**Kick-off: mini stapler for promotional gifts**

Our gift customers want a pocket stapler that carries their logo and looks natural rather than plastic. It will live on desks and in bags, in dry and damp rooms, and nobody will ever oil it. We plan 200,000 a year.

**What it must do**
- Use No. 10 staples: 9.4 mm wide outside, legs 4.6 to 5.0 mm, wire 0.5 mm along the strip and 0.3 mm thick. A strip of 50 is 25 mm long.
- Take a full strip, laid in from above without tools. The top stays open by itself for loading and stays shut in a bag.
- Staple ten sheets of 80 g paper (about 1 mm) with a press of no more than 120 N at the nose.
- Turn both legs inward, even when the hand pushes to one side.
- Reopen by itself. An empty press takes no more than 15 N.
- Leave a paper gap of at least 5 mm at the nose, and let paper in at least 25 mm behind the staple.
- Survive 20 N at the nose of the fully opened top, pushed further open.

**Size and looks**
- At rest no more than 80 mm long, 25 mm wide and 50 mm high; no more than 50 g.
- The surfaces in the hand are a fast-growing plant material, visible as such.
- The upper face has a flat, unbroken print area of at least 50 x 14 mm.

**Who makes it**

We are a stationery hardware maker. We and our regular suppliers do plastics moulding, die casting, turning, woodworking, presswork, wire and spring work, heat treatment, plating, painting and printing, and buy standard fasteners.

The designer's answer:

## What the staple and the hand demand

The staple fixes the inner sizes. The channel must pass 9.4 mm, the exit must pass one 0.5 mm wire but never two, and the loading bay must exceed 25 mm.

Three load cases matter:
- **Clinching:** 120 N from the top, through blade, staple and paper, into the anvil.
- **An empty press:** with no staple or paper, the blade needs a stop of its own.
- **An over-opened top:** 20 N at the nose, about 54 mm from the pivot.

## Plant material outside, steel inside

Two laminated bamboo blocks, 66 x 20 x 9 mm, form the outside. A complete mechanism, mostly of steel, is screwed between them from the inner faces, so the print face stays whole. The blocks weigh at most 17 g (2 x 66 x 20 x 9 mm at 0.7 g/cm³), which leaves room for the steel.

| Choice | Taken | Alternative | Why the alternative loses |
|---|---|---|---|
| Pivot | Holes in steel channels | Holes in the blocks | 20 mm of bamboo moves perhaps 0.1 to 0.2 mm between dry and damp rooms; a guide 14 mm long magnifies that about three times at the nose |
| Side guidance | Magazine floor guided at two places | Pivot pin alone | Punched holes with 0.1 mm play let the nose wander (0.1/7.8 + 0.1/10.8) x 46 = 1.0 mm; the clinching pockets accept 0.75 |
| Feeding | Extension spring, stretched by shutting the top | Compression spring behind the pusher | It pushes hardest during loading, so the user would have to hold the pusher back |
| Return | Two springs in series | One spring from base to top | Nothing would make the nose clamp the paper before the blade moves |

The pivot-to-nose length follows from the feed: 1 mm of pin radius, 15.3 mm of pusher and 29.9 mm of travel put the pusher's front face 46.2 mm ahead of the pivot. That fits the 80 mm limit.

## Four channels on one pin

From inside to outside, the base plate, cover, magazine and driver arm are 7.8, 9.2, 10.8 and 12.8 mm wide. They nest on one 2 mm pin.

The magazine's floor is 6.07 mm wide and runs in the base plate's 6.2 mm, at the posts and again at the ears, 14 mm apart. With 0.11 mm of play after plating, the nose wanders 0.055 + 33 x 0.11/14 = 0.31 mm each way.

## Clamp first, then drive

The lift spring under the magazine gives about 1.9 N at 12 mm from the pivot. The return spring between cover and top block gives about 13.5 N at 16.6 mm. Their moments are about 23 and 224 Nmm, so the jaw shuts before the blade moves.

The arm then turns 7.8° over the magazine, which moves the blade 46.2 x 0.136 = 6.3 mm. At rest its tip stands 0.9 mm above the crowns. The exit slot is 0.65 mm, so the second staple still stands on the floor.

The blade's tip is 9.2 x 0.4 mm: 120 N gives 33 MPa. On an empty stroke its shoulders land on the magazine's walls.

## Loading in one movement

A draw link hangs in the cover. Opening the top 62° slides its cross bar 26.2 mm rearward, which slackens the feed spring and takes the pusher along. Shutting carries the bar back over the strip.

The cover holds the staples down, and four sprung fingers cut from its walls do the latching: two hold the top shut and two hold it open. Opening ends where the rounded rear edges of the blocks meet.

## Pieces and processes at 200,000 a year

| Piece | Material | Process | What it asks of the shape |
|---|---|---|---|
| Base and top block | Bamboo | Moulded strip, cross-cut, routed, drilled, sanded, varnished | One section for both, grain lengthwise |
| Base plate | Steel DC01, 0.8 mm | Blanked, formed and coined, case-hardened, nickel plated | One thickness, sloping anvil walls |
| Magazine | Steel DC01, 0.6 mm | Progressive die, tumbled, nickel plated | Guide widths are cut edges, which no bend moves |
| Driver arm | Steel DC01, 0.8 mm | Progressive die, tumbled, nickel plated | A plain channel |
| Cover | Steel C45, 0.4 mm | Progressive die while soft, hardened to 46 HRC, plated, baked | Long, slender fingers |
| Driver blade | Steel C45, 0.4 mm | Stamped and bent soft, hardened to 46 HRC, plated, baked | Inside bend of 1.5 thicknesses |
| Draw link, pusher | Acetal | Two-plate injection moulds | Walls near 1 mm, no side cores |
| Guide rod | Stainless 304, 1.2 mm | Cut and bent once | A single bend |
| Three springs | Stainless 302 spring wire | Coiled and stress-relieved | Closed ends, or full loops on the feed spring |

**Bought:** an ISO 2338 pin 2 x 16, two push-on washers and five 2 x 7 wood screws. The pin is unhardened, so the washers can bite.

## Assembly from the inside out

1. Screw the base plate to its block and set the lift spring round the middle screw head.
2. Fit pusher, guide rod, draw link and feed spring into the magazine. Hook the magazine's floor under the base plate's beaks.
3. Screw arm and blade to the top block, add the return spring and hook the cover into the arm.
4. Press the top on, so that the link's legs spring into the cover.
5. Line up the four channels with a drift, follow it with the pin and one washer, then add the second washer.

## Verdict on each target

| Target | Verdict |
|---|---|
| 80 x 25 x 50 mm | Met: 71.7 x 20 x 45.1 |
| 50 g | Met: about 40 g |
| Plant material in the hand | Met: bamboo |
| Print area 50 x 14 mm | Met: about 65 x 17, no screws through it |
| No. 10 staples, legs 4.6 to 5.0 mm | Met in size: 9.6 mm channel, 0.65 mm exit, and the link passes 0.2 mm over the tallest |
| Strip of 50 | To be tested: the bay is 26.4 mm at the open stop, but only just over 25 if the top settles back |
| Stays open and shut | To be tested; about 5 N at the nose should free the catches |
| Ten sheets at 120 N | To be tested |
| Legs inward under a side push | To be tested: 0.31 mm of wander against 0.75 mm at the pockets |
| Empty press 15 N, reopens | Met: 20 N x 16.6/46 = 7 N; the lift spring's 23 Nmm raises the top, since even all 40 g at 27 mm would ask only 11 |
| Gap 5 mm, depth 25 mm | Met: 6.0 and 31 |
| 20 N on the open top | Open: it will mark the blocks' rear edges, see below |
| Damp rooms, no oil | To be tested: varnish, plating, stainless and acetal are chosen for it. The springs are stainless too, because blackened ones would rust without oil. Their wire is about a tenth softer than spring steel, and the forces given here allow for that |
| 200,000 a year | Not shown yet: the processes suit it, but cycle times and the stations to assemble 21 pieces must be worked out |

## Trade-offs and open points

- With a floor 6.02 mm wide, the loosest parts of a lot would wander about 0.8 mm at the nose, and a few could then put one leg on its pocket's rim and the other past its pocket's deepest point, where nothing turns it inward. That point lies 3.80 mm from the staple's middle and the leg 4.55, which leaves 0.75 mm. So the magazine's floor is cut 0.05 mm wider, and go and no-go gauges limit the guide's play after plating to 0.2 mm, at the price of some scrap: 0.1 + 33 x 0.2/14 + 0.1 for the staple's own play = 0.67 mm. Bends that set the nose off centre are not in that sum, so the loosest pairs must be stapled under a side push.
- If the open top leans on its stays it can settle about 2°. The bay is then only just over 25 mm. If a full strip binds there, the magazine's edge under the stays must be raised.
- The feed force falls to 0.22 + 0.044 x (15.0 - 13.1) = 0.30 N at the last staple, which is little. If the last staples hang back in tests, the spring needs thicker wire and fewer coils, since thicker wire alone would lengthen it and leave it less stretched.
- There is no metal open stop. 20 N at the nose puts 20 x 54.5/12.4 = 88 N on the blocks' rear edges and will mark them. This stays open: a steel stop must be added unless the buyer allows the marks, and the pull on the blocks' rear screws worked out.
- A hard empty press may mark the magazine's walls: 120 N on 2 x 0.6 x 0.4 mm is 250 MPa, in mild steel that can yield from 140. Before release the walls must be hardened there, or the blade's shoulders given more bearing.
- The blade hangs on one screw and a peg. The arm can be laid on the wrong way round, so assembly needs a jig.

design.py (build123d, millimetres) builds the pieces and their assembly, and ends with product, the parts list, where each made piece names the folder of its shop programs. Its other words: bodies: what moves as one, the first standing still; joins: how the copies of a body hold; joints: a tree, each at 0 in the pose drawn; after: joints that move first; holds_by: the pair that keeps a setting, or hand, or load; stops: copies that meet at the end of a range; followers: pushed along until they touch; springs: their two ends; order: each copy with the way it comes from, and how far; show: about six seconds of the product at work; limbs: a latch, tab or flap that bends as part of its piece; yearly: how many are made in a year; spec: the ratings, loads, sizes and flows of such a product; turn: leaves its place by turning; aside: pushed off its place meanwhile.

FILE: design.py
"""Mini stapler for No. 10 staples: a plated steel mechanism between two bamboo blocks."""
from math import atan, atan2, cos, degrees, hypot, radians, sin, sqrt, tan

from build123d import *

# Every long piece has x = 0 at the pivot and its nose towards -x. A profile is a list of (x, height, corner radius).

# Angles at rest, and travels
MAG_TILT, ARM_TILT = 4.5, 14
JAW, STROKE, OPENING = 7.8, 7.8, 62.2  # opening ends where the two blocks' rear ends meet, and goes further by JAW if the magazine is held down
SPREAD = ARM_TILT - MAG_TILT  # arm over magazine, at rest
SHUT = SPREAD - STROKE  # the same, at the end of the stroke

STAPLE_H = 4.8  # leg of a No. 10 staple

# Bamboo blocks
BLOCK_L, BLOCK_W, BLOCK_T, CROWN_R, EDGE_R, END_R, HEEL_R = 66, 20, 9, 12, 1, 0.5, 1.5
BASE_FRONT, TOP_FRONT = -57, -54.5
FACE_HALF = BLOCK_W / 2 - CROWN_R + sqrt(CROWN_R**2 - BLOCK_T**2 / 4)
PILOT_D, PILOT_DEPTH = 1.4, 6.5
POCKET_X, POCKET_L, POCKET_W, POCKET_DEPTH = -32, 9, 6, 6  # room for the cover's hook

# Screws, pin and washers
SCREW_D, SCREW_L, HEAD_D, HEAD_H, SCREW_HOLE = 2, 7, 4.4, 0.8, 2.2
BASE_SCREWS = (-38.8, -12.2, -3)  # the last holds the ears down when the top is pushed against its stop
TOP_SCREWS = (-42, -4)
PIN_D, PIN_L, PIN_CHAMFER, PIN_HOLE = 2, 16, 0.2, 2.1  # ISO 2338 parallel pin
WASHER_D, WASHER_T, WASHER_PLAY = 6, 0.3, 0.1
WASHER_BITE = 0.09  # the push-on washers' grip on the pin

# Magazine; its inside and its exit slot suit the No. 10 staple
MAG_T, MAG_R, MAG_IN, EXIT = 0.6, 0.3, 4.8, 0.65
MAG_BOTTOM, MAG_TOP, NOSE, NOSE_TOP, NOSE_GAP = -4, 2.1, -47, 3.8, 1.4
LEAD_Z, LEAD_IN = 2.9, 0.35  # the tabs' tops lean forward and lead the blade in
MAG_OUT, FLOOR, MAG_EDGE = MAG_IN + MAG_T, MAG_BOTTOM + MAG_T, MAG_BOTTOM + MAG_T + MAG_R
FLOOR_FRONT, CROWN = NOSE + MAG_T + EXIT, FLOOR + STAPLE_H
MAG_EAR = -MAG_EDGE  # where the floor is cut away, the walls end above its bend
SLOT_FRONT, BAR_FRONT, BAR_REAR = -15.5, -7.7, -5.1  # floor slots and stop bar
TAIL_HALF, TAIL_REAR = 1.9, 2.6  # the floor runs on between the base plate's ears and seats the guide rod
SEAT_X, SEAT_D, SEAT_H = -11.9, 2.3, 0.6  # boss for the lift spring
TAB_X, TAB_W, TAB_TOP, RELIEF = -44.8, 3.2, 0.1, 0.8  # tab for the guide rod
CATCH_X, CATCH_Z, CATCH_HOLE = -13.3, 1.5, 1.5  # holds the top shut
STAY_X, STAY_Z, STAY_HOLE, STAY_EDGE = -7.2, -1.2, 1.1, 5.15  # a pip of the cover rests here, and snaps over the wall's edge to hold the top open
STAY_FREE = 10  # degrees of opening that the pip runs free in a slot, until its finger is above the base plate's post
CHEEK_TOP, CHEEK_REAR = 2.6, -45.3  # the blade's tip never leaves these cheeks in stapling
HORN = [(-15.2, MAG_TOP, 0.5), (-12, 4.9, 0.6), (-4.5, STAY_EDGE, 10), (MAG_EAR, 4.8, 3)]  # its slanted edge leads the catch in, and the stay rests on its crest
MAG_WALL = [(NOSE + MAG_T + MAG_R, CHEEK_TOP, 0), (CHEEK_REAR, CHEEK_TOP, 0.3), (CHEEK_REAR + 0.4, MAG_TOP, 0.3), *HORN, (MAG_EAR, MAG_EDGE, 3)]

# Base plate; heights from its underside
PLATE_T, PLATE_R, PIVOT_H, EAR_R = 0.8, 0.6, 8.5, 2.6
PLATE_FRONT, PLATE_HALF, PLATE_CORNER, PLATE_REAR = -50.8, 8.4, 3.8, 1
FLANK_FRONT, FLANK_HALF, WAIST_X, WAIST_HALF = -35, 6.4, -19, 3.9
FLARE = 2 * atan((FLANK_HALF - WAIST_HALF) / (WAIST_X - FLANK_FRONT))
PLATE_NOSE = [(FLANK_FRONT, FLANK_HALF, 0), (-43, PLATE_HALF, 10), (PLATE_FRONT, PLATE_HALF, PLATE_CORNER)]  # seen from above
FLANK_H, SILL_H, POST_X, POST_H = 2.1, 2.7, -13, 7  # the flanks stay under ten sheets that the nose clamps
WINDOW_FRONT, WINDOW_REAR, BEAK_X, BEAK_PLAY = -8.4, -4, -7, 0.04
BEAK_H = PIVOT_H + BEAK_PLAY - BAR_FRONT * sin(radians(MAG_TILT)) + FLOOR * cos(radians(MAG_TILT))  # limits the paper gap
FLANK = [(FLANK_FRONT, 1.5, 0), (-27, FLANK_H, 20), (POST_X, SILL_H, 2), (POST_X, POST_H, 1), (BEAK_X, POST_H, 0.4), (BEAK_X, BEAK_H, 0.3),
         (WINDOW_FRONT, BEAK_H, 0.2), (WINDOW_FRONT, SILL_H, 0.4), (WINDOW_REAR, SILL_H, 0.4), (WINDOW_REAR, PIVOT_H + EAR_R, 3.5),
         (EAR_R, PIVOT_H + EAR_R, 2.5), (EAR_R, PIVOT_H - 1.5, 2), (PLATE_REAR, PIVOT_H - 3, 1)]
ANVIL_W, ANVIL_L, ANVIL_H, ANVIL_CORNER, ANVIL_SLOPE, ANVIL_R = 6.2, 14, 1.1, 2.6, 40, 0.4
DISH_L, DISH_W, DISH_DEPTH = 10.2, 2.6, 0.25
CLINCH_HALF, CLINCH_SLOPE, CLINCH_DEPTH, CLINCH_R, RIDGE_DEPTH = 5.6, 30, 0.9, 1.2, 0.3  # a pocket for each leg of a No. 10 staple
ANVIL_X = (FLOOR_FRONT - EXIT / 2) * cos(radians(JAW - MAG_TILT)) - MAG_BOTTOM * sin(radians(JAW - MAG_TILT))
PIVOT_Z = BLOCK_T + PIVOT_H

# Side guide: the magazine's floor runs between the posts and again between the ears, which keeps the staple's legs over the pockets
GUIDE_PLAY = 0.065  # a side, before plating
GUIDE_HALF = WAIST_HALF - PLATE_T - GUIDE_PLAY
TAIL = [(BAR_REAR, GUIDE_HALF, 0), (PLATE_REAR + 0.4, GUIDE_HALF, 0.5), (TAIL_REAR, TAIL_HALF, 0)]  # seen from above

# Driver arm
ARM_T, ARM_R, ARM_OUT, ARM_TOP, ARM_BOTTOM, ARM_FRONT, ARM_REAR = 0.8, 0.4, 6.4, 6, -2.5, -50.7, 2.4
WEB = ARM_TOP - ARM_T
ARM_WALL = [(ARM_FRONT, 3.9, 0.5), (-45.4, ARM_BOTTOM, 0.5), (ARM_REAR, ARM_BOTTOM, 2.4)]
PEG_X, PEG_D, PEG_H, PEG_HOLE = -37.5, 1.6, 0.4, 1.7  # locates the blade
EYE_X, EYE_L, EYE_W = -30.9, 4, 4  # window for the cover's hook

# Driver blade
BLADE_T, BLADE_R, BLADE_W, SHOULDER_W = 0.4, 0.6, 9.2, 10.8
BLADE_TIP = MAG_BOTTOM  # at the end of an empty stroke; a staple's crown meets the paper 0.3 sooner
BLADE_X = BLADE_T / 2 - sqrt((NOSE + MAG_T) ** 2 - BLADE_TIP**2)  # its tip sweeps along the nose tabs
BLADE_FREE = 0.8  # degrees by which it is sprung forward against them, clear of the second staple
FOOT_W, FOOT_REAR = 10.3, -35.5
BLADE_FACE = [(FOOT_W / 2, 5, 0), (SHOULDER_W / 2, 4, 0.3), (SHOULDER_W / 2, CHEEK_TOP, 0), (BLADE_W / 2, CHEEK_TOP, 0.2), (BLADE_W / 2, BLADE_TIP, 0.3)]  # seen from the front

# Draw link: it hangs in the cover, and its cross bar slides on the magazine's walls
LINK_X, LINK_Z, TRUNNION_D, TRUNNION_OUT = -22.4, 3.7, 1.2, 4.8
CROSS_X, CROSS_D, CROSS_HALF = -44, 1.2, 5.25
CROSS_Z = MAG_TOP + CROSS_D / 2
LINK_L, LINK_TILT = hypot(LINK_X - CROSS_X, LINK_Z - CROSS_Z), degrees(atan2(LINK_Z - CROSS_Z, LINK_X - CROSS_X))
LEG_IN, LEG_T, LEG_H, LEG_PINCH, SHOE_R, SHOE_HALF = 3, 0.9, 1.7, 2, 0.9, 4.65  # its shoes run between the walls, and pass over the tallest No. 10 staples

# Cover, which holds the staples down and latches in the magazine
COVER_T, COVER_R, COVER_OUT, COVER_TOP, COVER_FRONT, COVER_REAR = 0.4, 0.6, 4.6, 4.8, -42.5, 2.4
COVER_EDGE = CROWN + 0.05
FINGER_TIP, FINGER_ROOT, FINGER_LOW, FINGER_TOP, SLIT = -14.8, -6.3, 0.4, 2.6, 0.5  # sprung finger of the catch
STAY_TIP, STAY_ROOT, STAY_LOW, STAY_TOP = -8.7, -1.5, -2.2, FINGER_LOW - SLIT  # sprung finger of the stay
BLISTER_D, BLISTER_H, PIP_D, PIP_H, CATCH_BEND, STAY_BEND = 0.6, 0.55, 0.4, 0.5, 2.9, 3  # the catch reaches 0.35 into the magazine's wall and the stay 0.3
KEEPER_X, KEEPER_W = -45.25, 3  # tab that holds the last staples down
HOOK_X, HOOK_W, HOOK_TOE, LANCE_FRONT = -31, 3, 2.6, -40.4
SOCKET_W = TRUNNION_D + 0.1  # slots right through its bends take the draw link's trunnions
BOSS_X, BOSS_D, BOSS_H = -16, 2.6, 0.6  # seat of the return spring
HEAD_ROOM_X, HEAD_ROOM = -3.5, 5.4  # clears the head of the top block's rear screw
COVER_WALL = [(COVER_FRONT, COVER_EDGE, 0.3), (FINGER_TIP - SLIT, COVER_EDGE, 0.3), (FINGER_TIP - SLIT, FINGER_TOP + SLIT, 0.3),
              (FINGER_ROOT, FINGER_TOP + SLIT, 0.2), (FINGER_ROOT, FINGER_TOP, 0.2), (FINGER_TIP, FINGER_TOP, 0.5), (FINGER_TIP, FINGER_LOW, 0.5),
              (STAY_ROOT, FINGER_LOW, 0.2), (STAY_ROOT, STAY_TOP, 0.2), (STAY_TIP, STAY_TOP, 0.5), (STAY_TIP, STAY_LOW, 0.5), (COVER_REAR, STAY_LOW, 2)]
BLISTERS = [(CATCH_X, CATCH_Z, BLISTER_D, BLISTER_H), (STAY_X, STAY_Z, PIP_D, PIP_H)]

# Guide rod and pusher; the pusher's x = 0 is its face
ROD_D, ROD_Z, ROD_FRONT, ROD_REAR, ROD_FOOT, ROD_BEND, ROD_HOLE = 1.2, -1.7, -45.4, 0.8, -4.6, 1.6, 1.35
PUSHER_X = NOSE + MAG_T + 0.2  # nearer to the nose than one staple is thick, so that the last is clamped too
PUSHER_L, PUSHER_W, PUSHER_HEAD, PUSHER_WALL, PUSHER_R, GROOVE, DRAFT = 15.3, 9.4, 4.8, 1, 0.3, 1.4, 0.5
PUSHER_LOW, SOLE_FRONT, SOLE_TOP, RIB_TOP = FLOOR + 0.05, 2.1, ROD_Z - ROD_D / 2 - 0.1, -1.15
RAMP_L, RAMP_H = 0.8, 1.4  # on an empty stroke the blade wedges the pusher back by this ramp
STEP_X, STEP_Y, STEP_Z = 2.7, 2.7, -0.4  # the head's rear corners pass over the base plate's posts
CLAW_Y, CLAW_W, CLAW_FRONT, CLAW_TOP, CLAW_LEAN = 2.2, 0.8, 1.5, 4.2, 25  # their leaning faces keep the draw link's cross bar down, yet let it ride up the magazine's horns
CLAW_FACE = CROSS_X + CROSS_D / 2 / cos(radians(CLAW_LEAN)) - PUSHER_X
POST_REAR, POST_L, POST_W, POST_LIP, LIP_Z = 16.5, 1.2, 1, 0.6, 3.4  # open hook for the feed spring
BRIDGE_FRONT, BRIDGE_TOP, BRIDGE_LOW = 13.7, 2.2, PIN_D / 2 + 0.15  # the bridge carries that hook out over the pivot pin
FEED = -PIN_D / 2 - PUSHER_L - PUSHER_X  # opening draws it back by 26 of this, and by nearly all with the magazine held down; a strip of 50 staples is 25 long

# Coil springs
FEED_D, FEED_WIRE, FEED_COILS = 2.5, 0.22, 40
FEED_TENSION = 0.22  # newtons wound into its close coils
FEED_FREE = (FEED_COILS + 1) * FEED_WIRE + 2 * (FEED_D - 2 * FEED_WIRE)  # inside its two full loops
FEED_FRONT, FEED_REAR = CROSS_X - CROSS_D / 2, PUSHER_X + POST_REAR + 0.1  # where the insides of the loops bear
RETURN_D, RETURN_WIRE, RETURN_COILS, RETURN_FREE, RETURN_FITTED = 6, 0.7, 5.5, 14.6, 9.4
WELL_X, WELL_D = -16.6, 6.8  # takes the return spring in arm and top block
LIFT_D, LIFT_WIRE, LIFT_COILS, LIFT_FREE, LIFT_FITTED = 5.4, 0.4, 3, 7.6, 4.45  # seated round the head of the middle base screw

LOW = (Align.CENTER, Align.CENTER, Align.MIN)


def turned(x, z, angle):
    """The point (x, z) swung about the pivot; a positive angle lifts the nose."""
    a = radians(angle)
    return x * cos(a) + z * sin(a), z * cos(a) - x * sin(a)


def level(x, height, angle):
    """The point at x on a line that passes the pivot at that height, with its nose lifted by angle."""
    return x, height / cos(radians(angle)) - x * tan(radians(angle))


STAY_SLOT = [(STAY_X, STAY_Z), turned(STAY_X, STAY_Z, STAY_FREE)]  # the centres of its ends

# Centre lines of the bent strips, seen from the side
BLADE_KNEE = level(BLADE_X, WEB - BLADE_T / 2, SHUT)
BLADE_LINE = [(FOOT_REAR, WEB - BLADE_T / 2), turned(*BLADE_KNEE, -SHUT), turned(BLADE_X, BLADE_TIP, -SHUT)]
HOOK_LINE = [(HOOK_X + 1.4, COVER_TOP - COVER_T / 2), (HOOK_X, COVER_TOP - COVER_T / 2),
             level(HOOK_X, ARM_TOP + COVER_T / 2, SPREAD), level(HOOK_X - HOOK_TOE, ARM_TOP + COVER_T / 2, SPREAD)]
KEEPER_LINE = [(COVER_FRONT, COVER_TOP - COVER_T / 2), (KEEPER_X, COVER_TOP - COVER_T / 2), (KEEPER_X, COVER_EDGE)]
NOSE_LINE = [(NOSE + MAG_T / 2, MAG_BOTTOM), (NOSE + MAG_T / 2, LEAD_Z), (NOSE + MAG_T / 2 - LEAD_IN, NOSE_TOP)]
TAB_LINE = [(TAB_X + 1.5, FLOOR - MAG_T / 2), (TAB_X, FLOOR - MAG_T / 2), (TAB_X, TAB_TOP)]


def profile(corners, plane=Plane.XZ):
    """A polygon with rounded corners."""
    with BuildSketch(plane) as sketch:
        with BuildLine():
            FilletPolyline(*[c[:2] for c in corners], radius=[c[2] for c in corners], close=True)
        make_face()
    return sketch.sketch


def bent(line, t, r, plane=Plane.XZ):
    """The section of a strip of thickness t that is bent along a centre line, with the inside radius r."""
    with BuildSketch(plane) as sketch:
        with BuildLine():
            FilletPolyline(*line, radius=r + t / 2)
        trace(line_width=t)
    return sketch.sketch


def channel(half, web, edge, t, r):
    """A channel's section: half its outside width, and the heights of its web's outside and of its edges."""
    y, z = half - t / 2, web + (t / 2 if edge > web else -t / 2)
    return bent([(-y, edge), (-y, z), (y, z), (y, edge)], t, r, Plane.YZ)


def emboss(d, h, t):
    """A round emboss that rises from z = 0, and the hollow under it."""
    with BuildPart() as boss:
        Cone(d / 2 + h, d / 2, h, align=LOW)
    return boss.part, Pos(0, 0, -t) * boss.part


def block(front, inner):
    """A bamboo block with crowned sides and eased edges; the rear edge of its inner face, at that height, is the open top's stop."""
    rear, outer = front + BLOCK_L, BLOCK_T - inner
    with BuildPart() as part:
        with BuildSketch(Plane.YZ.offset(front)) as section:
            with BuildLine():
                Polyline((0, 0), (FACE_HALF, 0))
                RadiusArc((FACE_HALF, 0), (FACE_HALF, BLOCK_T), -CROWN_R)
                Polyline((FACE_HALF, BLOCK_T), (0, BLOCK_T))
                mirror(about=Plane.YZ)
            make_face()
            fillet(section.vertices(), EDGE_R)
        extrude(amount=BLOCK_L)
        fillet(part.faces().filter_by(Axis.X).edges(), END_R)
        extrude(profile([(front, inner, 0), (rear, inner, HEEL_R), (rear, outer, 0), (front, outer, 0)]), BLOCK_W, both=True, mode=Mode.INTERSECT)
    return part.part


def make_base_block():
    with BuildPart() as part:
        add(block(BASE_FRONT, BLOCK_T))
        with Locations(*[(x, 0, BLOCK_T) for x in BASE_SCREWS]):
            Hole(PILOT_D / 2, PILOT_DEPTH)
    return part.part


def make_top_block():
    with BuildPart() as part:
        add(block(TOP_FRONT, 0))
        with Locations(*[(x, 0, 0) for x in TOP_SCREWS]):
            Hole(PILOT_D / 2, PILOT_DEPTH)
        with BuildSketch(), Locations((POCKET_X, 0)):
            SlotOverall(POCKET_L, POCKET_W)
        with BuildSketch(), Locations((WELL_X, 0)):
            Circle(WELL_D / 2)
        extrude(amount=POCKET_DEPTH, mode=Mode.SUBTRACT)
    return part.part


def trough(inset, rear=EAR_R, height=PIVOT_H + EAR_R):
    """The waisted body of the base plate: its outside, or its inside at an inset of one thickness."""
    with BuildPart() as part:
        with BuildSketch(Plane.XY.offset(inset)):
            with BuildLine():
                side = Line((rear, WAIST_HALF - inset), (WAIST_X, WAIST_HALF - inset))
                flare = TangentArc(side @ 1, (FLANK_FRONT, FLANK_HALF - inset / cos(FLARE)), tangent=(-1, 0))
                Line(flare @ 1, (FLANK_FRONT, 0))
                Line((rear, 0), side @ 0)
                mirror(about=Plane.XZ)
            make_face()
        extrude(amount=height - inset)
        fillet(part.edges().group_by(Axis.Z)[0].filter_by(Axis.Y, reverse=True), PLATE_R + PLATE_T - inset)
    return part.part


def pockets(inset):
    """A shallow dish, and in it a pocket for each leg: a steep outer end turns the leg inward, and the floor leads its tip back up to the paper."""
    face, ramp, dish_r = PLATE_T + ANVIL_H, tan(radians(CLINCH_SLOPE)), (DISH_W**2 / 4 + DISH_DEPTH**2) / (2 * DISH_DEPTH)
    lift = CLINCH_DEPTH / 2  # of the pockets' axis over the anvil's face
    quarter = [(0, CLINCH_HALF + lift / ramp, 0), (lift + CLINCH_DEPTH, CLINCH_HALF - CLINCH_DEPTH / ramp, CLINCH_R), (lift + RIDGE_DEPTH, 0, 0)]
    half = quarter + [(x, -y, r) for x, y, r in quarter[1::-1]]
    with BuildSketch() as dish:
        SlotCenterToCenter(DISH_L - DISH_W, 2 * dish_r, rotation=90)
    with BuildPart() as part:
        for outline, z in ((dish.sketch, face - DISH_DEPTH + dish_r), (profile(half + [(-x, y, r) for x, y, r in half[-2:0:-1]], Plane.XY), face + lift)):
            with BuildSketch(Plane((ANVIL_X, 0, z))):
                add(offset(outline, inset, mode=Mode.PRIVATE) if inset else outline)
                split(bisect_by=Plane.YZ)
            revolve(axis=Axis((ANVIL_X, 0, z), (0, 1, 0)))
    return part.part


def anvil(inset):
    """The raised anvil with its two pockets: its upper side, or its underside at an inset of one thickness."""
    shrink = inset * tan(radians(45 - ANVIL_SLOPE / 2))
    with BuildPart() as part:
        with BuildSketch(Plane.XY.offset(PLATE_T - inset)), Locations((ANVIL_X, 0)):
            RectangleRounded(ANVIL_W - 2 * shrink, ANVIL_L - 2 * shrink, ANVIL_CORNER - shrink)
        extrude(amount=ANVIL_H, taper=ANVIL_SLOPE)
        fillet(part.edges().group_by(Axis.Z)[-1], ANVIL_R + PLATE_T - inset)
        with BuildSketch(Plane.XY.offset(PLATE_T - inset)), Locations((ANVIL_X, 0)):
            RectangleRounded(ANVIL_W + 1, ANVIL_L + 1, ANVIL_CORNER + 0.5)
        extrude(amount=-PLATE_T)
        fillet([edge for edge in part.edges() if edge.is_interior], ANVIL_R + inset)
        add(pockets(inset), mode=Mode.SUBTRACT)
    return part.part


def make_base_plate():
    """Its flanks rise inside the magazine to the pivot; a beak over each window stops the magazine's bar."""
    with BuildPart() as part:
        add(trough(0))
        add(trough(PLATE_T), mode=Mode.SUBTRACT)
        extrude(profile([(PLATE_REAR, 0, 0), (FLANK_FRONT, 0, 0), *FLANK]), PLATE_HALF, both=True, mode=Mode.INTERSECT)
        extrude(profile(PLATE_NOSE + [(x, -y, r) for x, y, r in PLATE_NOSE[::-1]], Plane.XY), PLATE_T, dir=(0, 0, 1))
        add(anvil(0))
        add(anvil(PLATE_T), mode=Mode.SUBTRACT)
        with Locations(*[(x, 0, PLATE_T) for x in BASE_SCREWS]):
            Hole(SCREW_HOLE / 2)
        with Locations(Plane.XZ * Pos(0, PIVOT_H)):
            Hole(PIN_HOLE / 2)
    return part.part

def make_magazine():
    """The floor ends one staple short of the nose tabs, which leaves the exit slot."""
    corner, flat = MAG_WALL[0][0], MAG_IN - MAG_R
    with BuildPart() as part:
        extrude(channel(MAG_OUT, MAG_BOTTOM, ARM_TOP, MAG_T, MAG_R).moved(Pos(corner, 0)), MAG_EAR - corner, dir=(1, 0, 0))
        sill = [(BAR_REAR, MAG_EDGE, 0), (BAR_REAR, MAG_BOTTOM, 0), (FLOOR_FRONT, MAG_BOTTOM, 0), (FLOOR_FRONT, MAG_EDGE, 0), (corner, MAG_EDGE, 0)]
        extrude(profile(MAG_WALL + sill), MAG_OUT, both=True, mode=Mode.INTERSECT)
        # Slots through which the base plate's posts rise, and reliefs beside the rod's tab
        with BuildSketch(Plane.XY.offset(MAG_BOTTOM)):
            with Locations(*[((SLOT_FRONT + BAR_FRONT) / 2, side * MAG_OUT) for side in (1, -1)]):
                RectangleRounded(BAR_FRONT - SLOT_FRONT, 2 * (MAG_OUT - GUIDE_HALF), 0.3)
            with Locations((FLOOR_FRONT, 0)):
                RectangleRounded(2 * (TAB_LINE[0][0] - FLOOR_FRONT), TAB_W + 2 * RELIEF, 0.3)
        extrude(amount=MAG_EDGE - MAG_BOTTOM, mode=Mode.SUBTRACT)
        with BuildSketch(Plane.XY.offset(MAG_BOTTOM)):
            add(profile(TAIL + [(x, -y, r) for x, y, r in TAIL[::-1]], Plane.XY))
            with Locations((ROD_REAR, 0)):
                Circle(ROD_HOLE / 2, mode=Mode.SUBTRACT)
        extrude(amount=MAG_T)
        extrude(bent(TAB_LINE, MAG_T, MAG_R), TAB_W / 2, both=True)
        with Locations(Plane.YZ.offset(TAB_X) * Pos(0, ROD_Z)):
            Cylinder(ROD_HOLE / 2, MAG_T, mode=Mode.SUBTRACT)
        # Nose tabs, folded in from the walls
        for side in (1, -1):
            x, y = NOSE + MAG_T / 2, side * (MAG_IN + MAG_T / 2)
            extrude(bent([(corner + 0.2, y), (x, y), (x, side * (flat - 0.2))], MAG_T, MAG_R, Plane.XY.offset(MAG_EDGE)), CHEEK_TOP - MAG_EDGE, dir=(0, 0, 1))
            extrude(Pos(0, side * (flat + NOSE_GAP / 2) / 2, 0) * bent(NOSE_LINE, MAG_T, MAG_R), (flat - NOSE_GAP / 2) / 2, both=True)
        boss, hollow = emboss(SEAT_D, SEAT_H, MAG_T)
        with Locations(Location((SEAT_X, 0, MAG_BOTTOM), (180, 0, 0))):
            add(boss)
            add(hollow, mode=Mode.SUBTRACT)
        with BuildSketch(Plane.XZ):
            Circle(PIN_HOLE / 2)
            with Locations((CATCH_X, CATCH_Z)):
                Circle(CATCH_HOLE / 2)
            SlotArc(Edge.make_line(*STAY_SLOT), STAY_HOLE)
        extrude(amount=MAG_OUT, both=True, mode=Mode.SUBTRACT)
    return part.part


def make_driver_arm():
    """Astride the magazine; the cover's hook bears on its web and holds it against the return spring."""
    with BuildPart() as part:
        extrude(channel(ARM_OUT, ARM_TOP, ARM_BOTTOM, ARM_T, ARM_R).moved(Pos(ARM_FRONT, 0)), ARM_REAR - ARM_FRONT, dir=(1, 0, 0))
        extrude(profile([(ARM_FRONT, ARM_TOP, 0), *ARM_WALL, (ARM_REAR, ARM_TOP, 0)]), ARM_OUT, both=True, mode=Mode.INTERSECT)
        with BuildSketch(Plane.XY.offset(WEB)):
            with Locations(*[(x, 0) for x in TOP_SCREWS]):
                Circle(SCREW_HOLE / 2)
            with Locations((EYE_X, 0)):
                RectangleRounded(EYE_L, EYE_W, 0.4)
            with Locations((WELL_X, 0)):
                Circle(WELL_D / 2)
        extrude(amount=ARM_T, mode=Mode.SUBTRACT)
        with Locations((PEG_X, 0, WEB - PEG_H)):
            Cylinder(PEG_D / 2, PEG_H, align=LOW)
        with Locations((PEG_X, 0, ARM_TOP)):
            Hole(PEG_D / 2, PEG_H)
        with Locations(Plane.XZ):
            Hole(PIN_HOLE / 2)
    return part.part


def make_driver_blade():
    """On an empty stroke its shoulders land on the magazine's cheeks."""
    with BuildPart() as part:
        extrude(bent([*BLADE_LINE[:2], turned(BLADE_X, BLADE_FACE[0][1], -SHUT)], BLADE_T, BLADE_R), FOOT_W / 2, both=True)
        face = profile(BLADE_FACE + [(-y, z, r) for y, z, r in BLADE_FACE[::-1]], Plane.YZ.offset(BLADE_X))
        extrude(Rot(0, -SHUT, 0) * face, BLADE_T / 2, both=True)
        with Locations((TOP_SCREWS[0], 0, WEB)):
            Hole(SCREW_HOLE / 2)
        with Locations((PEG_X, 0, WEB)):
            Hole(PEG_HOLE / 2)
    return part.part


def make_cover():
    """Its edges lie on the staples. Blisters on two sprung fingers latch it shut, and pips on two more hold it open."""
    with BuildPart() as part:
        extrude(channel(COVER_OUT, COVER_TOP, STAY_LOW, COVER_T, COVER_R).moved(Pos(COVER_FRONT, 0)), COVER_REAR - COVER_FRONT, dir=(1, 0, 0))
        extrude(profile([(COVER_FRONT, COVER_TOP, 0), *COVER_WALL, (COVER_REAR, COVER_TOP, 0)]), COVER_OUT, both=True, mode=Mode.INTERSECT)
        with BuildSketch(Plane.XY.offset(COVER_TOP)):
            with Locations(((LANCE_FRONT + HOOK_LINE[0][0]) / 2, 0)):
                RectangleRounded(HOOK_LINE[0][0] - LANCE_FRONT, HOOK_W + 2 * SLIT, 0.25)
            with Locations((HEAD_ROOM_X, 0)):
                Circle(HEAD_ROOM / 2)
        extrude(amount=-COVER_T, mode=Mode.SUBTRACT)
        extrude(bent(HOOK_LINE, COVER_T, COVER_R), HOOK_W / 2, both=True)
        extrude(bent(KEEPER_LINE, COVER_T, COVER_R), KEEPER_W / 2, both=True)
        with BuildSketch(*[Plane.XZ.offset(side * COVER_OUT) for side in (1, -1)]), Locations((LINK_X, LINK_Z + COVER_TOP / 2)):
            SlotCenterToCenter(COVER_TOP, SOCKET_W, rotation=90)
        extrude(amount=COVER_R + COVER_T, both=True, mode=Mode.SUBTRACT)
        with Locations(Plane.XZ):
            Hole(PIN_HOLE / 2)
        forms = [(Pos(BOSS_X, 0, COVER_TOP), BOSS_D, BOSS_H)]
        for x, z, d, h in BLISTERS:
            forms += [(Location((x, side * COVER_OUT, z), (-90 * side, 0, 0)), d, h) for side in (1, -1)]
        for place, d, h in forms:
            boss, hollow = emboss(d, h, COVER_T)
            add(place * boss)
            add(place * hollow, mode=Mode.SUBTRACT)
    return part.part


def make_draw_link():
    """Shutting the top drives its cross bar to the nose, which stretches the feed spring. Opening slackens the spring, and the bar then draws the pusher back."""
    with BuildPart() as part:
        with BuildSketch(Plane.XZ.offset(LEG_IN)):
            Polygon((0, LEG_H / 2), (0, -LEG_H / 2), (LINK_L, -TRUNNION_D / 2), (LINK_L, TRUNNION_D / 2), align=None)
        extrude(amount=LEG_T)
        for x, r, out in ((0, SHOE_R, SHOE_HALF), (LINK_L, TRUNNION_D / 2, TRUNNION_OUT)):
            with BuildSketch(Plane.XZ.offset(LEG_IN)), Locations((x, 0)):
                Circle(r)
            extrude(amount=out - LEG_IN)
        mirror(about=Plane.XZ)
        Cylinder(CROSS_D / 2, 2 * CROSS_HALF, rotation=(90, 0, 0))
    return part.part


def drafted(x0, x1, width, z0, z1, r=0):
    """A block from x0 to x1 that narrows by the draft from z0 to z1, where its edges are rounded by r."""
    with BuildPart() as part:
        with BuildSketch(Plane.XY.offset(z0)), Locations(((x0 + x1) / 2, 0)):
            Rectangle(x1 - x0, width)
        extrude(amount=z1 - z0, taper=DRAFT)
        if r:
            fillet([edge for edge in part.edges() if abs(edge.center().Z - z0) > 0.1], r)
    return part.part


def pusher_cores():
    """What is hollowed from below: the head, its steps and the claws' mouths, the arch over the rod, and the rooms under the bridge and the post's lip."""
    inside, ribs, rear = PUSHER_W / 2 - PUSHER_WALL, GROOVE / 2 + PUSHER_WALL + 0.05, CLAW_FACE + (CROSS_Z - PUSHER_LOW) * tan(radians(DRAFT))
    with BuildPart() as mouth:
        add(drafted(-1, rear, inside - ribs, PUSHER_LOW, CLAW_TOP))
        tip = CLAW_FACE - (CLAW_TOP - CROSS_Z) * tan(radians(CLAW_LEAN))
        extrude(profile([(CLAW_FACE, CROSS_Z, 0), (tip, CLAW_TOP, 0), (rear, CLAW_TOP, 0)]), PUSHER_W, both=True, mode=Mode.SUBTRACT)
    with BuildPart() as pin_room:
        add(drafted(PUSHER_L + PUSHER_LOW * tan(radians(DRAFT)), POST_REAR + 1, 2 * ribs + 0.5, PUSHER_LOW, BRIDGE_LOW))
        fillet(pin_room.edges().group_by(Axis.Z)[-1].sort_by(Axis.X)[0], PIN_D / 2)
    return [drafted(-1, SOLE_FRONT, 2 * inside, PUSHER_LOW, LIP_Z),
            *[Pos(0, side * (inside + ribs) / 2, 0) * mouth.part for side in (1, -1)],
            *[Pos(0, side * (STEP_Y + MAG_OUT) / 2, 0) * drafted(STEP_X, PUSHER_HEAD + 1, MAG_OUT - STEP_Y, PUSHER_LOW, STEP_Z) for side in (1, -1)],
            drafted(BRIDGE_FRONT - 0.4, POST_REAR, GROOVE, PUSHER_LOW, CROWN - PUSHER_WALL, PUSHER_R),
            pin_room.part,
            drafted(POST_REAR - 0.05, POST_REAR + 1, GROOVE - 0.1, PUSHER_LOW, LIP_Z)]


def make_pusher():
    """Its two cheeks bear on the staples' legs; its tail is a trough under the guide rod, which keeps it down."""
    trough_w = GROOVE + 2 * PUSHER_WALL
    with BuildPart() as part:
        add(drafted(0, PUSHER_HEAD, PUSHER_W, MAG_EDGE, CROWN))
        add(drafted(SOLE_FRONT - 0.5, POST_REAR, trough_w, PUSHER_LOW, RIB_TOP))
        add(drafted(BRIDGE_FRONT, POST_REAR + POST_LIP, trough_w - 0.1, RIB_TOP, CROWN))
        add(drafted(POST_REAR - POST_L - 0.15, POST_REAR + POST_LIP - 0.05, trough_w - 0.2, CROWN, BRIDGE_TOP))
        add(drafted(POST_REAR - POST_L, POST_REAR + POST_LIP, POST_W, CROWN - 0.5, CLAW_TOP, PUSHER_R))
        with Locations((0, CLAW_Y), (0, -CLAW_Y)):
            add(drafted(CLAW_FRONT, CLAW_FACE + 1.3, CLAW_W, CROWN, CLAW_TOP, PUSHER_R))
        add(drafted(1, BRIDGE_FRONT - 0.1, GROOVE + 0.1, CROWN, SOLE_TOP, PUSHER_R), mode=Mode.SUBTRACT)
        add(pusher_cores(), mode=Mode.SUBTRACT)
        extrude(profile([(0, CROWN - RAMP_H, 0), (RAMP_L, CROWN, 0), (0, CROWN, 0)]), PUSHER_W, both=True, mode=Mode.SUBTRACT)
    return part.part


def make_guide_rod():
    """Its tip lies in the magazine's tab and its foot stands in a hole in the floor, where the pivot pin over it keeps it."""
    with BuildPart() as part:
        with BuildLine(Plane.XZ):
            FilletPolyline((ROD_FRONT, ROD_Z), (ROD_REAR, ROD_Z), (ROD_REAR, ROD_FOOT), radius=ROD_BEND)
        with BuildSketch(Plane.YZ.offset(ROD_FRONT)), Locations((0, ROD_Z)):
            Circle(ROD_D / 2)
        sweep()
    return part.part


def tube(outer, wire, length):
    with BuildPart() as part:
        Cylinder(outer / 2, length, align=LOW)
        Hole(outer / 2 - wire)
    return part.part


def make_feed_spring():
    inside, length = FEED_D / 2 - FEED_WIRE, FEED_REAR - FEED_FRONT
    with BuildPart() as part:
        add(Pos(0, 0, 1.5 * inside) * tube(FEED_D, FEED_WIRE, length - 3 * inside))
        with Locations(Location((0, 0, inside), (90, 0, 0)), Location((0, 0, length - inside), (0, 90, 0))):
            Torus(inside + FEED_WIRE / 2, FEED_WIRE / 2)
    return part.part


def make_return_spring():
    """It stands on the cover's boss and reaches through the arm into the top block."""
    return tube(RETURN_D, RETURN_WIRE, RETURN_FITTED)


def make_lift_spring():
    return tube(LIFT_D, LIFT_WIRE, LIFT_FITTED)


def make_pivot_pin():
    """Unhardened, so that the push-on washers bite into it."""
    with BuildPart() as part:
        Cylinder(PIN_D / 2, PIN_L, align=LOW)
        chamfer(part.edges().filter_by(GeomType.CIRCLE), PIN_CHAMFER)
    return part.part


def make_washer():
    return tube(WASHER_D, (WASHER_D - PIN_D + WASHER_BITE) / 2, WASHER_T)


def make_screw():
    with BuildPart() as part:
        Cylinder(HEAD_D / 2, HEAD_H, align=LOW)
        fillet(part.edges().filter_by(GeomType.CIRCLE).sort_by(Axis.Z)[-1], 0.3)
        with BuildSketch(Plane.XZ):
            Polygon((0, 0), (0, -SCREW_L), (0.2, -SCREW_L), (SCREW_D / 2, 1.6 - SCREW_L), (SCREW_D / 2, 0), align=None)
        revolve(axis=Axis.Z)
        for angle in (20, 110):
            with BuildSketch(Plane.XZ.rotated((0, 0, angle))):
                Polygon((-1.4, HEAD_H), (-0.35, -0.4), (0.35, -0.4), (1.4, HEAD_H), align=None)
            extrude(amount=0.3, both=True, mode=Mode.SUBTRACT)
    return part.part


ON_MAG = Location((0, 0, PIVOT_Z), (0, MAG_TILT, 0))
ON_ARM = Location((0, 0, PIVOT_Z), (0, ARM_TILT, 0))
ON_LINK = ON_MAG * Location((CROSS_X, 0, CROSS_Z), (0, -LINK_TILT, 0))

if __name__ == "__main__":
    screw, washer = make_screw(), make_washer()
    assembly = Compound(children=[
        Location() * make_base_block(),  # Base block-1
        Pos(0, 0, BLOCK_T) * make_base_plate(),  # Base plate-1
        *[Pos(x, 0, BLOCK_T + PLATE_T) * screw for x in BASE_SCREWS],  # Screw
        Pos(BASE_SCREWS[1], 0, BLOCK_T + PLATE_T) * make_lift_spring(),  # Lift spring-1
        ON_MAG * make_magazine(),  # Magazine-1
        ON_MAG * make_guide_rod(),  # Guide rod-1
        ON_MAG * Pos(PUSHER_X, 0, 0) * make_pusher(),  # Pusher-1
        ON_LINK * make_draw_link(),  # Draw link-1
        ON_MAG * Location((FEED_FRONT, 0, CROSS_Z), (0, 90, 0)) * make_feed_spring(),  # Feed spring-1
        ON_MAG * make_cover(),  # Cover-1
        ON_ARM * make_driver_arm(),  # Driver arm-1
        ON_ARM * make_driver_blade(),  # Driver blade-1
        ON_ARM * Pos(WELL_X, 0, ARM_TOP + POCKET_DEPTH - RETURN_FITTED) * make_return_spring(),  # Return spring-1
        ON_ARM * Pos(0, 0, ARM_TOP) * make_top_block(),  # Top block-1
        *[ON_ARM * Location((x, 0, WEB - t), (180, 0, 0)) * screw for x, t in zip(TOP_SCREWS, (BLADE_T, 0))],  # Screw
        Location((0, -PIN_L / 2, PIVOT_Z), (-90, 0, 0)) * make_pivot_pin(),  # Pivot pin-1
        *[Location((0, side * (ARM_OUT + WASHER_PLAY), PIVOT_Z), (-90 * side, 0, 0)) * washer for side in (-1, 1)],  # Washer
    ])


def at(place, x, z, y=0):
    return list((place * Pos(x, y, z)).position)


def box(x0, x1, y0, y1, z0, z1):
    return [[x0, min(y0, y1), z0], [x1, max(y0, y1), z1]]


PIVOT = {"type": "hinge", "at": [0, 0, PIVOT_Z], "axis": [0, 1, 0]}
REARWARD = Vector(1, 0, 0).rotate(Axis.Y, MAG_TILT)
MAG_UP, ARM_UP = (Vector(0, 0, 1).rotate(Axis.Y, tilt) for tilt in (MAG_TILT, ARM_TILT))
SIDES = (("near", -1), ("far", 1))
CLINCH_FORCE = 120  # newtons, through ten sheets
NICKEL = {"material": "steel DC01", "finish": "nickel"}

product = {
    "name": "Mini stapler with bamboo blocks",
    "yearly": 200000,
    "pieces": {
        "Base block": {"folder": "base_block", "material": "bamboo", "finish": "bamboo"},
        "Top block": {"folder": "top_block", "material": "bamboo", "finish": "bamboo"},
        "Base plate": {"folder": "base_plate", **NICKEL},
        "Magazine": {"folder": "magazine", **NICKEL},
        "Driver arm": {"folder": "driver_arm", **NICKEL},
        "Cover": {"folder": "cover", "material": "steel C45", "finish": "nickel"},
        "Driver blade": {"folder": "driver_blade", "material": "steel C45", "finish": "nickel"},
        "Return spring": {"folder": "return_spring", "material": "stainless steel 302", "finish": "stainless steel"},
        "Draw link": {"folder": "draw_link", "material": "acetal (POM)", "finish": "white plastic"},
        "Pusher": {"folder": "pusher", "material": "acetal (POM)", "finish": "white plastic"},
        "Guide rod": {"folder": "guide_rod", "material": "stainless steel 304", "finish": "stainless steel"},
        "Feed spring": {"folder": "feed_spring", "material": "stainless steel 302", "finish": "stainless steel"},
        "Lift spring": {"folder": "lift_spring", "material": "stainless steel 302", "finish": "stainless steel"},
        "Pivot pin": {"bought": f"ISO2338 {PIN_D}x{PIN_L}", "material": "stainless steel 303", "finish": "stainless steel"},
        "Washer": {"bought": "push-on retaining washer 2 x 6", "material": "spring steel", "finish": "nickel", "grams": 0.06},
        "Screw": {"bought": "wafer-head cross-recess wood screw 2 x 7", "material": "steel", "finish": "nickel", "grams": 0.22,
                  "threads": [{"male": True, "d": SCREW_D, "pitch": -0.8, "from": [0, 0, 0], "to": [0, 0, -SCREW_L]}]},
    },
    "bodies": {
        "base": ["Base block-1", "Base plate-1"],
        "magazine": ["Magazine-1", "Guide rod-1", "Lift spring-1"],  # the spring's foot stays on the base
        "pusher": ["Pusher-1"],
        "cover": ["Cover-1"],
        "link": ["Draw link-1", "Feed spring-1"],  # the spring's rear loop goes with the pusher
        "arm": ["Driver arm-1", "Driver blade-1", "Return spring-1", "Top block-1", "Screw-4", "Screw-5"],
    },

    # The washers are pushed on and grip by sprung teeth; the pin floats in all four channels
    "joins": [["Washer-1", "Pivot pin-1", "press"], ["Washer-2", "Pivot pin-1", "press"]],
    "joints": [
        {"name": "jaw", "on": "base", "moves": "magazine", **PIVOT, "range": [-JAW, 0]},
        # The pull itself cams the catches out of their holes and the stays out of their slots; at the open end the stays snap over the edges of the magazine's walls
        {"name": "open", "on": "magazine", "moves": "cover", **PIVOT, "range": [0, OPENING], "holds_by": ["near stay", "Magazine-1"]},
        # Nothing locks the drive: the jaw shuts first only because its spring is the weaker
        {"name": "drive", "on": "cover", "moves": "arm", **PIVOT, "range": [-STROKE, 0], "after": {"jaw": -JAW}},
        {"name": "link", "type": "hinge", "on": "cover", "moves": "link", "at": at(ON_MAG, LINK_X, LINK_Z), "axis": [0, 1, 0], "range": [-130, 0]},
        {"name": "feed", "type": "slide", "on": "magazine", "moves": "pusher", "at": at(ON_MAG, PUSHER_X, ROD_Z), "axis": REARWARD, "range": [0, FEED]},
    ],
    "followers": [{"joint": "link", "between": ["Draw link-1", "Magazine-1"], "toward": -1},
                  {"joint": "feed", "between": ["Pusher-1", "Draw link-1", "Driver blade-1"], "toward": -1},
                  *[{"joint": f"{name} {limb}", "between": [f"{name} {limb}", "Magazine-1"], "toward": -1} for name, _ in SIDES for limb in ("catch", "stay")]],
    "limbs": [*[{"name": f"{name} catch", "of": "Cover-1", "box": box(FINGER_TIP - 0.1, FINGER_ROOT, side * 4, side * MAG_OUT, FINGER_LOW - 0.1, FINGER_TOP + 0.1),
                 "at": at(ON_MAG, FINGER_ROOT, CATCH_Z, side * (COVER_OUT - COVER_T / 2)), "axis": side * MAG_UP, "range": [0, CATCH_BEND]} for name, side in SIDES],
              *[{"name": f"{name} stay", "of": "Cover-1", "box": box(STAY_TIP - 0.1, STAY_ROOT, side * 4, side * MAG_OUT, STAY_LOW - 0.1, STAY_TOP + 0.1),
                 "at": at(ON_MAG, STAY_ROOT, STAY_Z, side * (COVER_OUT - COVER_T / 2)), "axis": side * MAG_UP, "range": [0, STAY_BEND]} for name, side in SIDES],
              *[{"name": f"{name} leg", "of": "Draw link-1", "box": box(1.5, LINK_L + 1, side * 2.5, side * MAG_OUT, -LEG_H, LEG_H),
                 "at": at(ON_LINK, 1.5, 0, side * (LEG_IN + LEG_T / 2)), "axis": -side * MAG_UP.rotate(Axis.Y, -LINK_TILT), "range": [0, LEG_PINCH]} for name, side in SIDES]],
    "stops": [
        # These are the empty stapler's stops; in use the nose lands on the paper, the blade on the staple, and cover and pusher on the strip
        {"joint": "jaw", "at": 0, "between": ["Magazine-1", "Base plate-1"]},
        {"joint": "jaw", "at": -JAW, "between": ["Magazine-1", "Base plate-1"]},
        {"joint": "drive", "at": 0, "between": ["Driver arm-1", "Cover-1"]},
        {"joint": "drive", "at": -STROKE, "between": ["Driver blade-1", "Magazine-1"]},
        {"joint": "open", "at": 0, "between": ["Cover-1", "Pusher-1"]},
        {"joint": "open", "at": OPENING, "between": ["Top block-1", "Base block-1"]},
        {"joint": "feed", "at": 0, "between": ["Pusher-1", "Draw link-1"]},
        {"joint": "feed", "at": FEED, "between": ["Pusher-1", "Pivot pin-1"]},
    ],
    "springs": [
        {"copy": "Lift spring-1", "from": ["base", [BASE_SCREWS[1], 0, BLOCK_T + PLATE_T]], "to": ["magazine", [BASE_SCREWS[1], 0, BLOCK_T + PLATE_T + LIFT_FITTED]]},
        {"copy": "Feed spring-1", "from": ["link", at(ON_MAG, FEED_FRONT, CROSS_Z)], "to": ["pusher", at(ON_MAG, FEED_REAR, CROSS_Z)]},
        {"copy": "Return spring-1", "from": ["cover", at(ON_ARM, WELL_X, ARM_TOP + POCKET_DEPTH - RETURN_FITTED)], "to": ["arm", at(ON_ARM, WELL_X, ARM_TOP + POCKET_DEPTH)]},
    ],
    "order": [
        {"put": ["Base block-1"]},
        {"put": ["Base plate-1"], "from": [0, 0, 1], "travel": 15},
        {"put": ["Screw-1", "Screw-2", "Screw-3"], "from": [0, 0, 1], "travel": 20},
        {"put": ["Lift spring-1"], "from": [0, 0, 1], "travel": 15},
        {"group": "magazine", "steps": [
            {"put": ["Magazine-1"]},
            {"put": ["Pusher-1"], "from": MAG_UP, "travel": 15},
            {"put": ["Guide rod-1"], "turn": {"at": at(ON_MAG, TAB_X, ROD_Z), "axis": [0, 1, 0], "angle": -1.8}, "from": REARWARD.rotate(Axis.Y, -1.8), "travel": 55},
            {"put": ["Draw link-1"], "from": MAG_UP, "travel": 15, "aside": {"Pusher-1": 3 * REARWARD}},
            {"put": ["Feed spring-1"], "from": MAG_UP, "travel": 15}]},
        {"put": ["@magazine"], "path": [[1.15, 0, 0], [0, 0, 20]]},
        {"group": "top", "steps": [
            {"put": ["Top block-1"]},
            {"put": ["Driver arm-1"], "from": -ARM_UP, "travel": 15},
            {"put": ["Driver blade-1", "Return spring-1"], "from": -ARM_UP, "travel": 20},
            {"put": ["Screw-4", "Screw-5"], "from": -ARM_UP, "travel": 25},
            {"put": ["Cover-1"], "path": [Vector(2.5, 0, 0).rotate(Axis.Y, ARM_TILT), -20 * MAG_UP]}]},
        {"put": ["@top"], "from": MAG_UP, "travel": 25},  # the link's legs are pinched, and spring into the cover's slots
        {"group": "pin", "steps": [{"put": ["Pivot pin-1"]}, {"put": ["Washer-1"], "from": [0, -1, 0], "travel": 8}]},  # set to length in a jig, as the pin's head
        {"put": ["@pin"], "from": [0, -1, 0], "travel": 25},  # it follows the jig's pointed drift, which lines up the four channels
        {"put": ["Washer-2"], "from": [0, 1, 0], "travel": 8},
    ],
    "spec": {"size": [72, 20, 45], "grams": 40,
             "loads": [{"on": "Top block-1", "newtons": CLINCH_FORCE, "way": [0, 0, -1], "at": at(ON_ARM, BLADE_X, ARM_TOP + BLOCK_T)},
                       {"on": "Base plate-1", "newtons": CLINCH_FORCE, "way": [0, 0, -1], "at": [ANVIL_X, 0, BLOCK_T + PLATE_T + ANVIL_H]},
                       {"joint": "open", "newtons": 20}]},
    "show": [
        {"move": {"jaw": -JAW}, "seconds": 0.6}, {"move": {"drive": -STROKE}, "seconds": 0.6},
        {"move": {"drive": 0}, "seconds": 0.4}, {"move": {"jaw": 0}, "seconds": 0.4},
        {"move": {"open": OPENING}, "seconds": 2}, {"move": {"open": 0}, "seconds": 2},
    ],
}
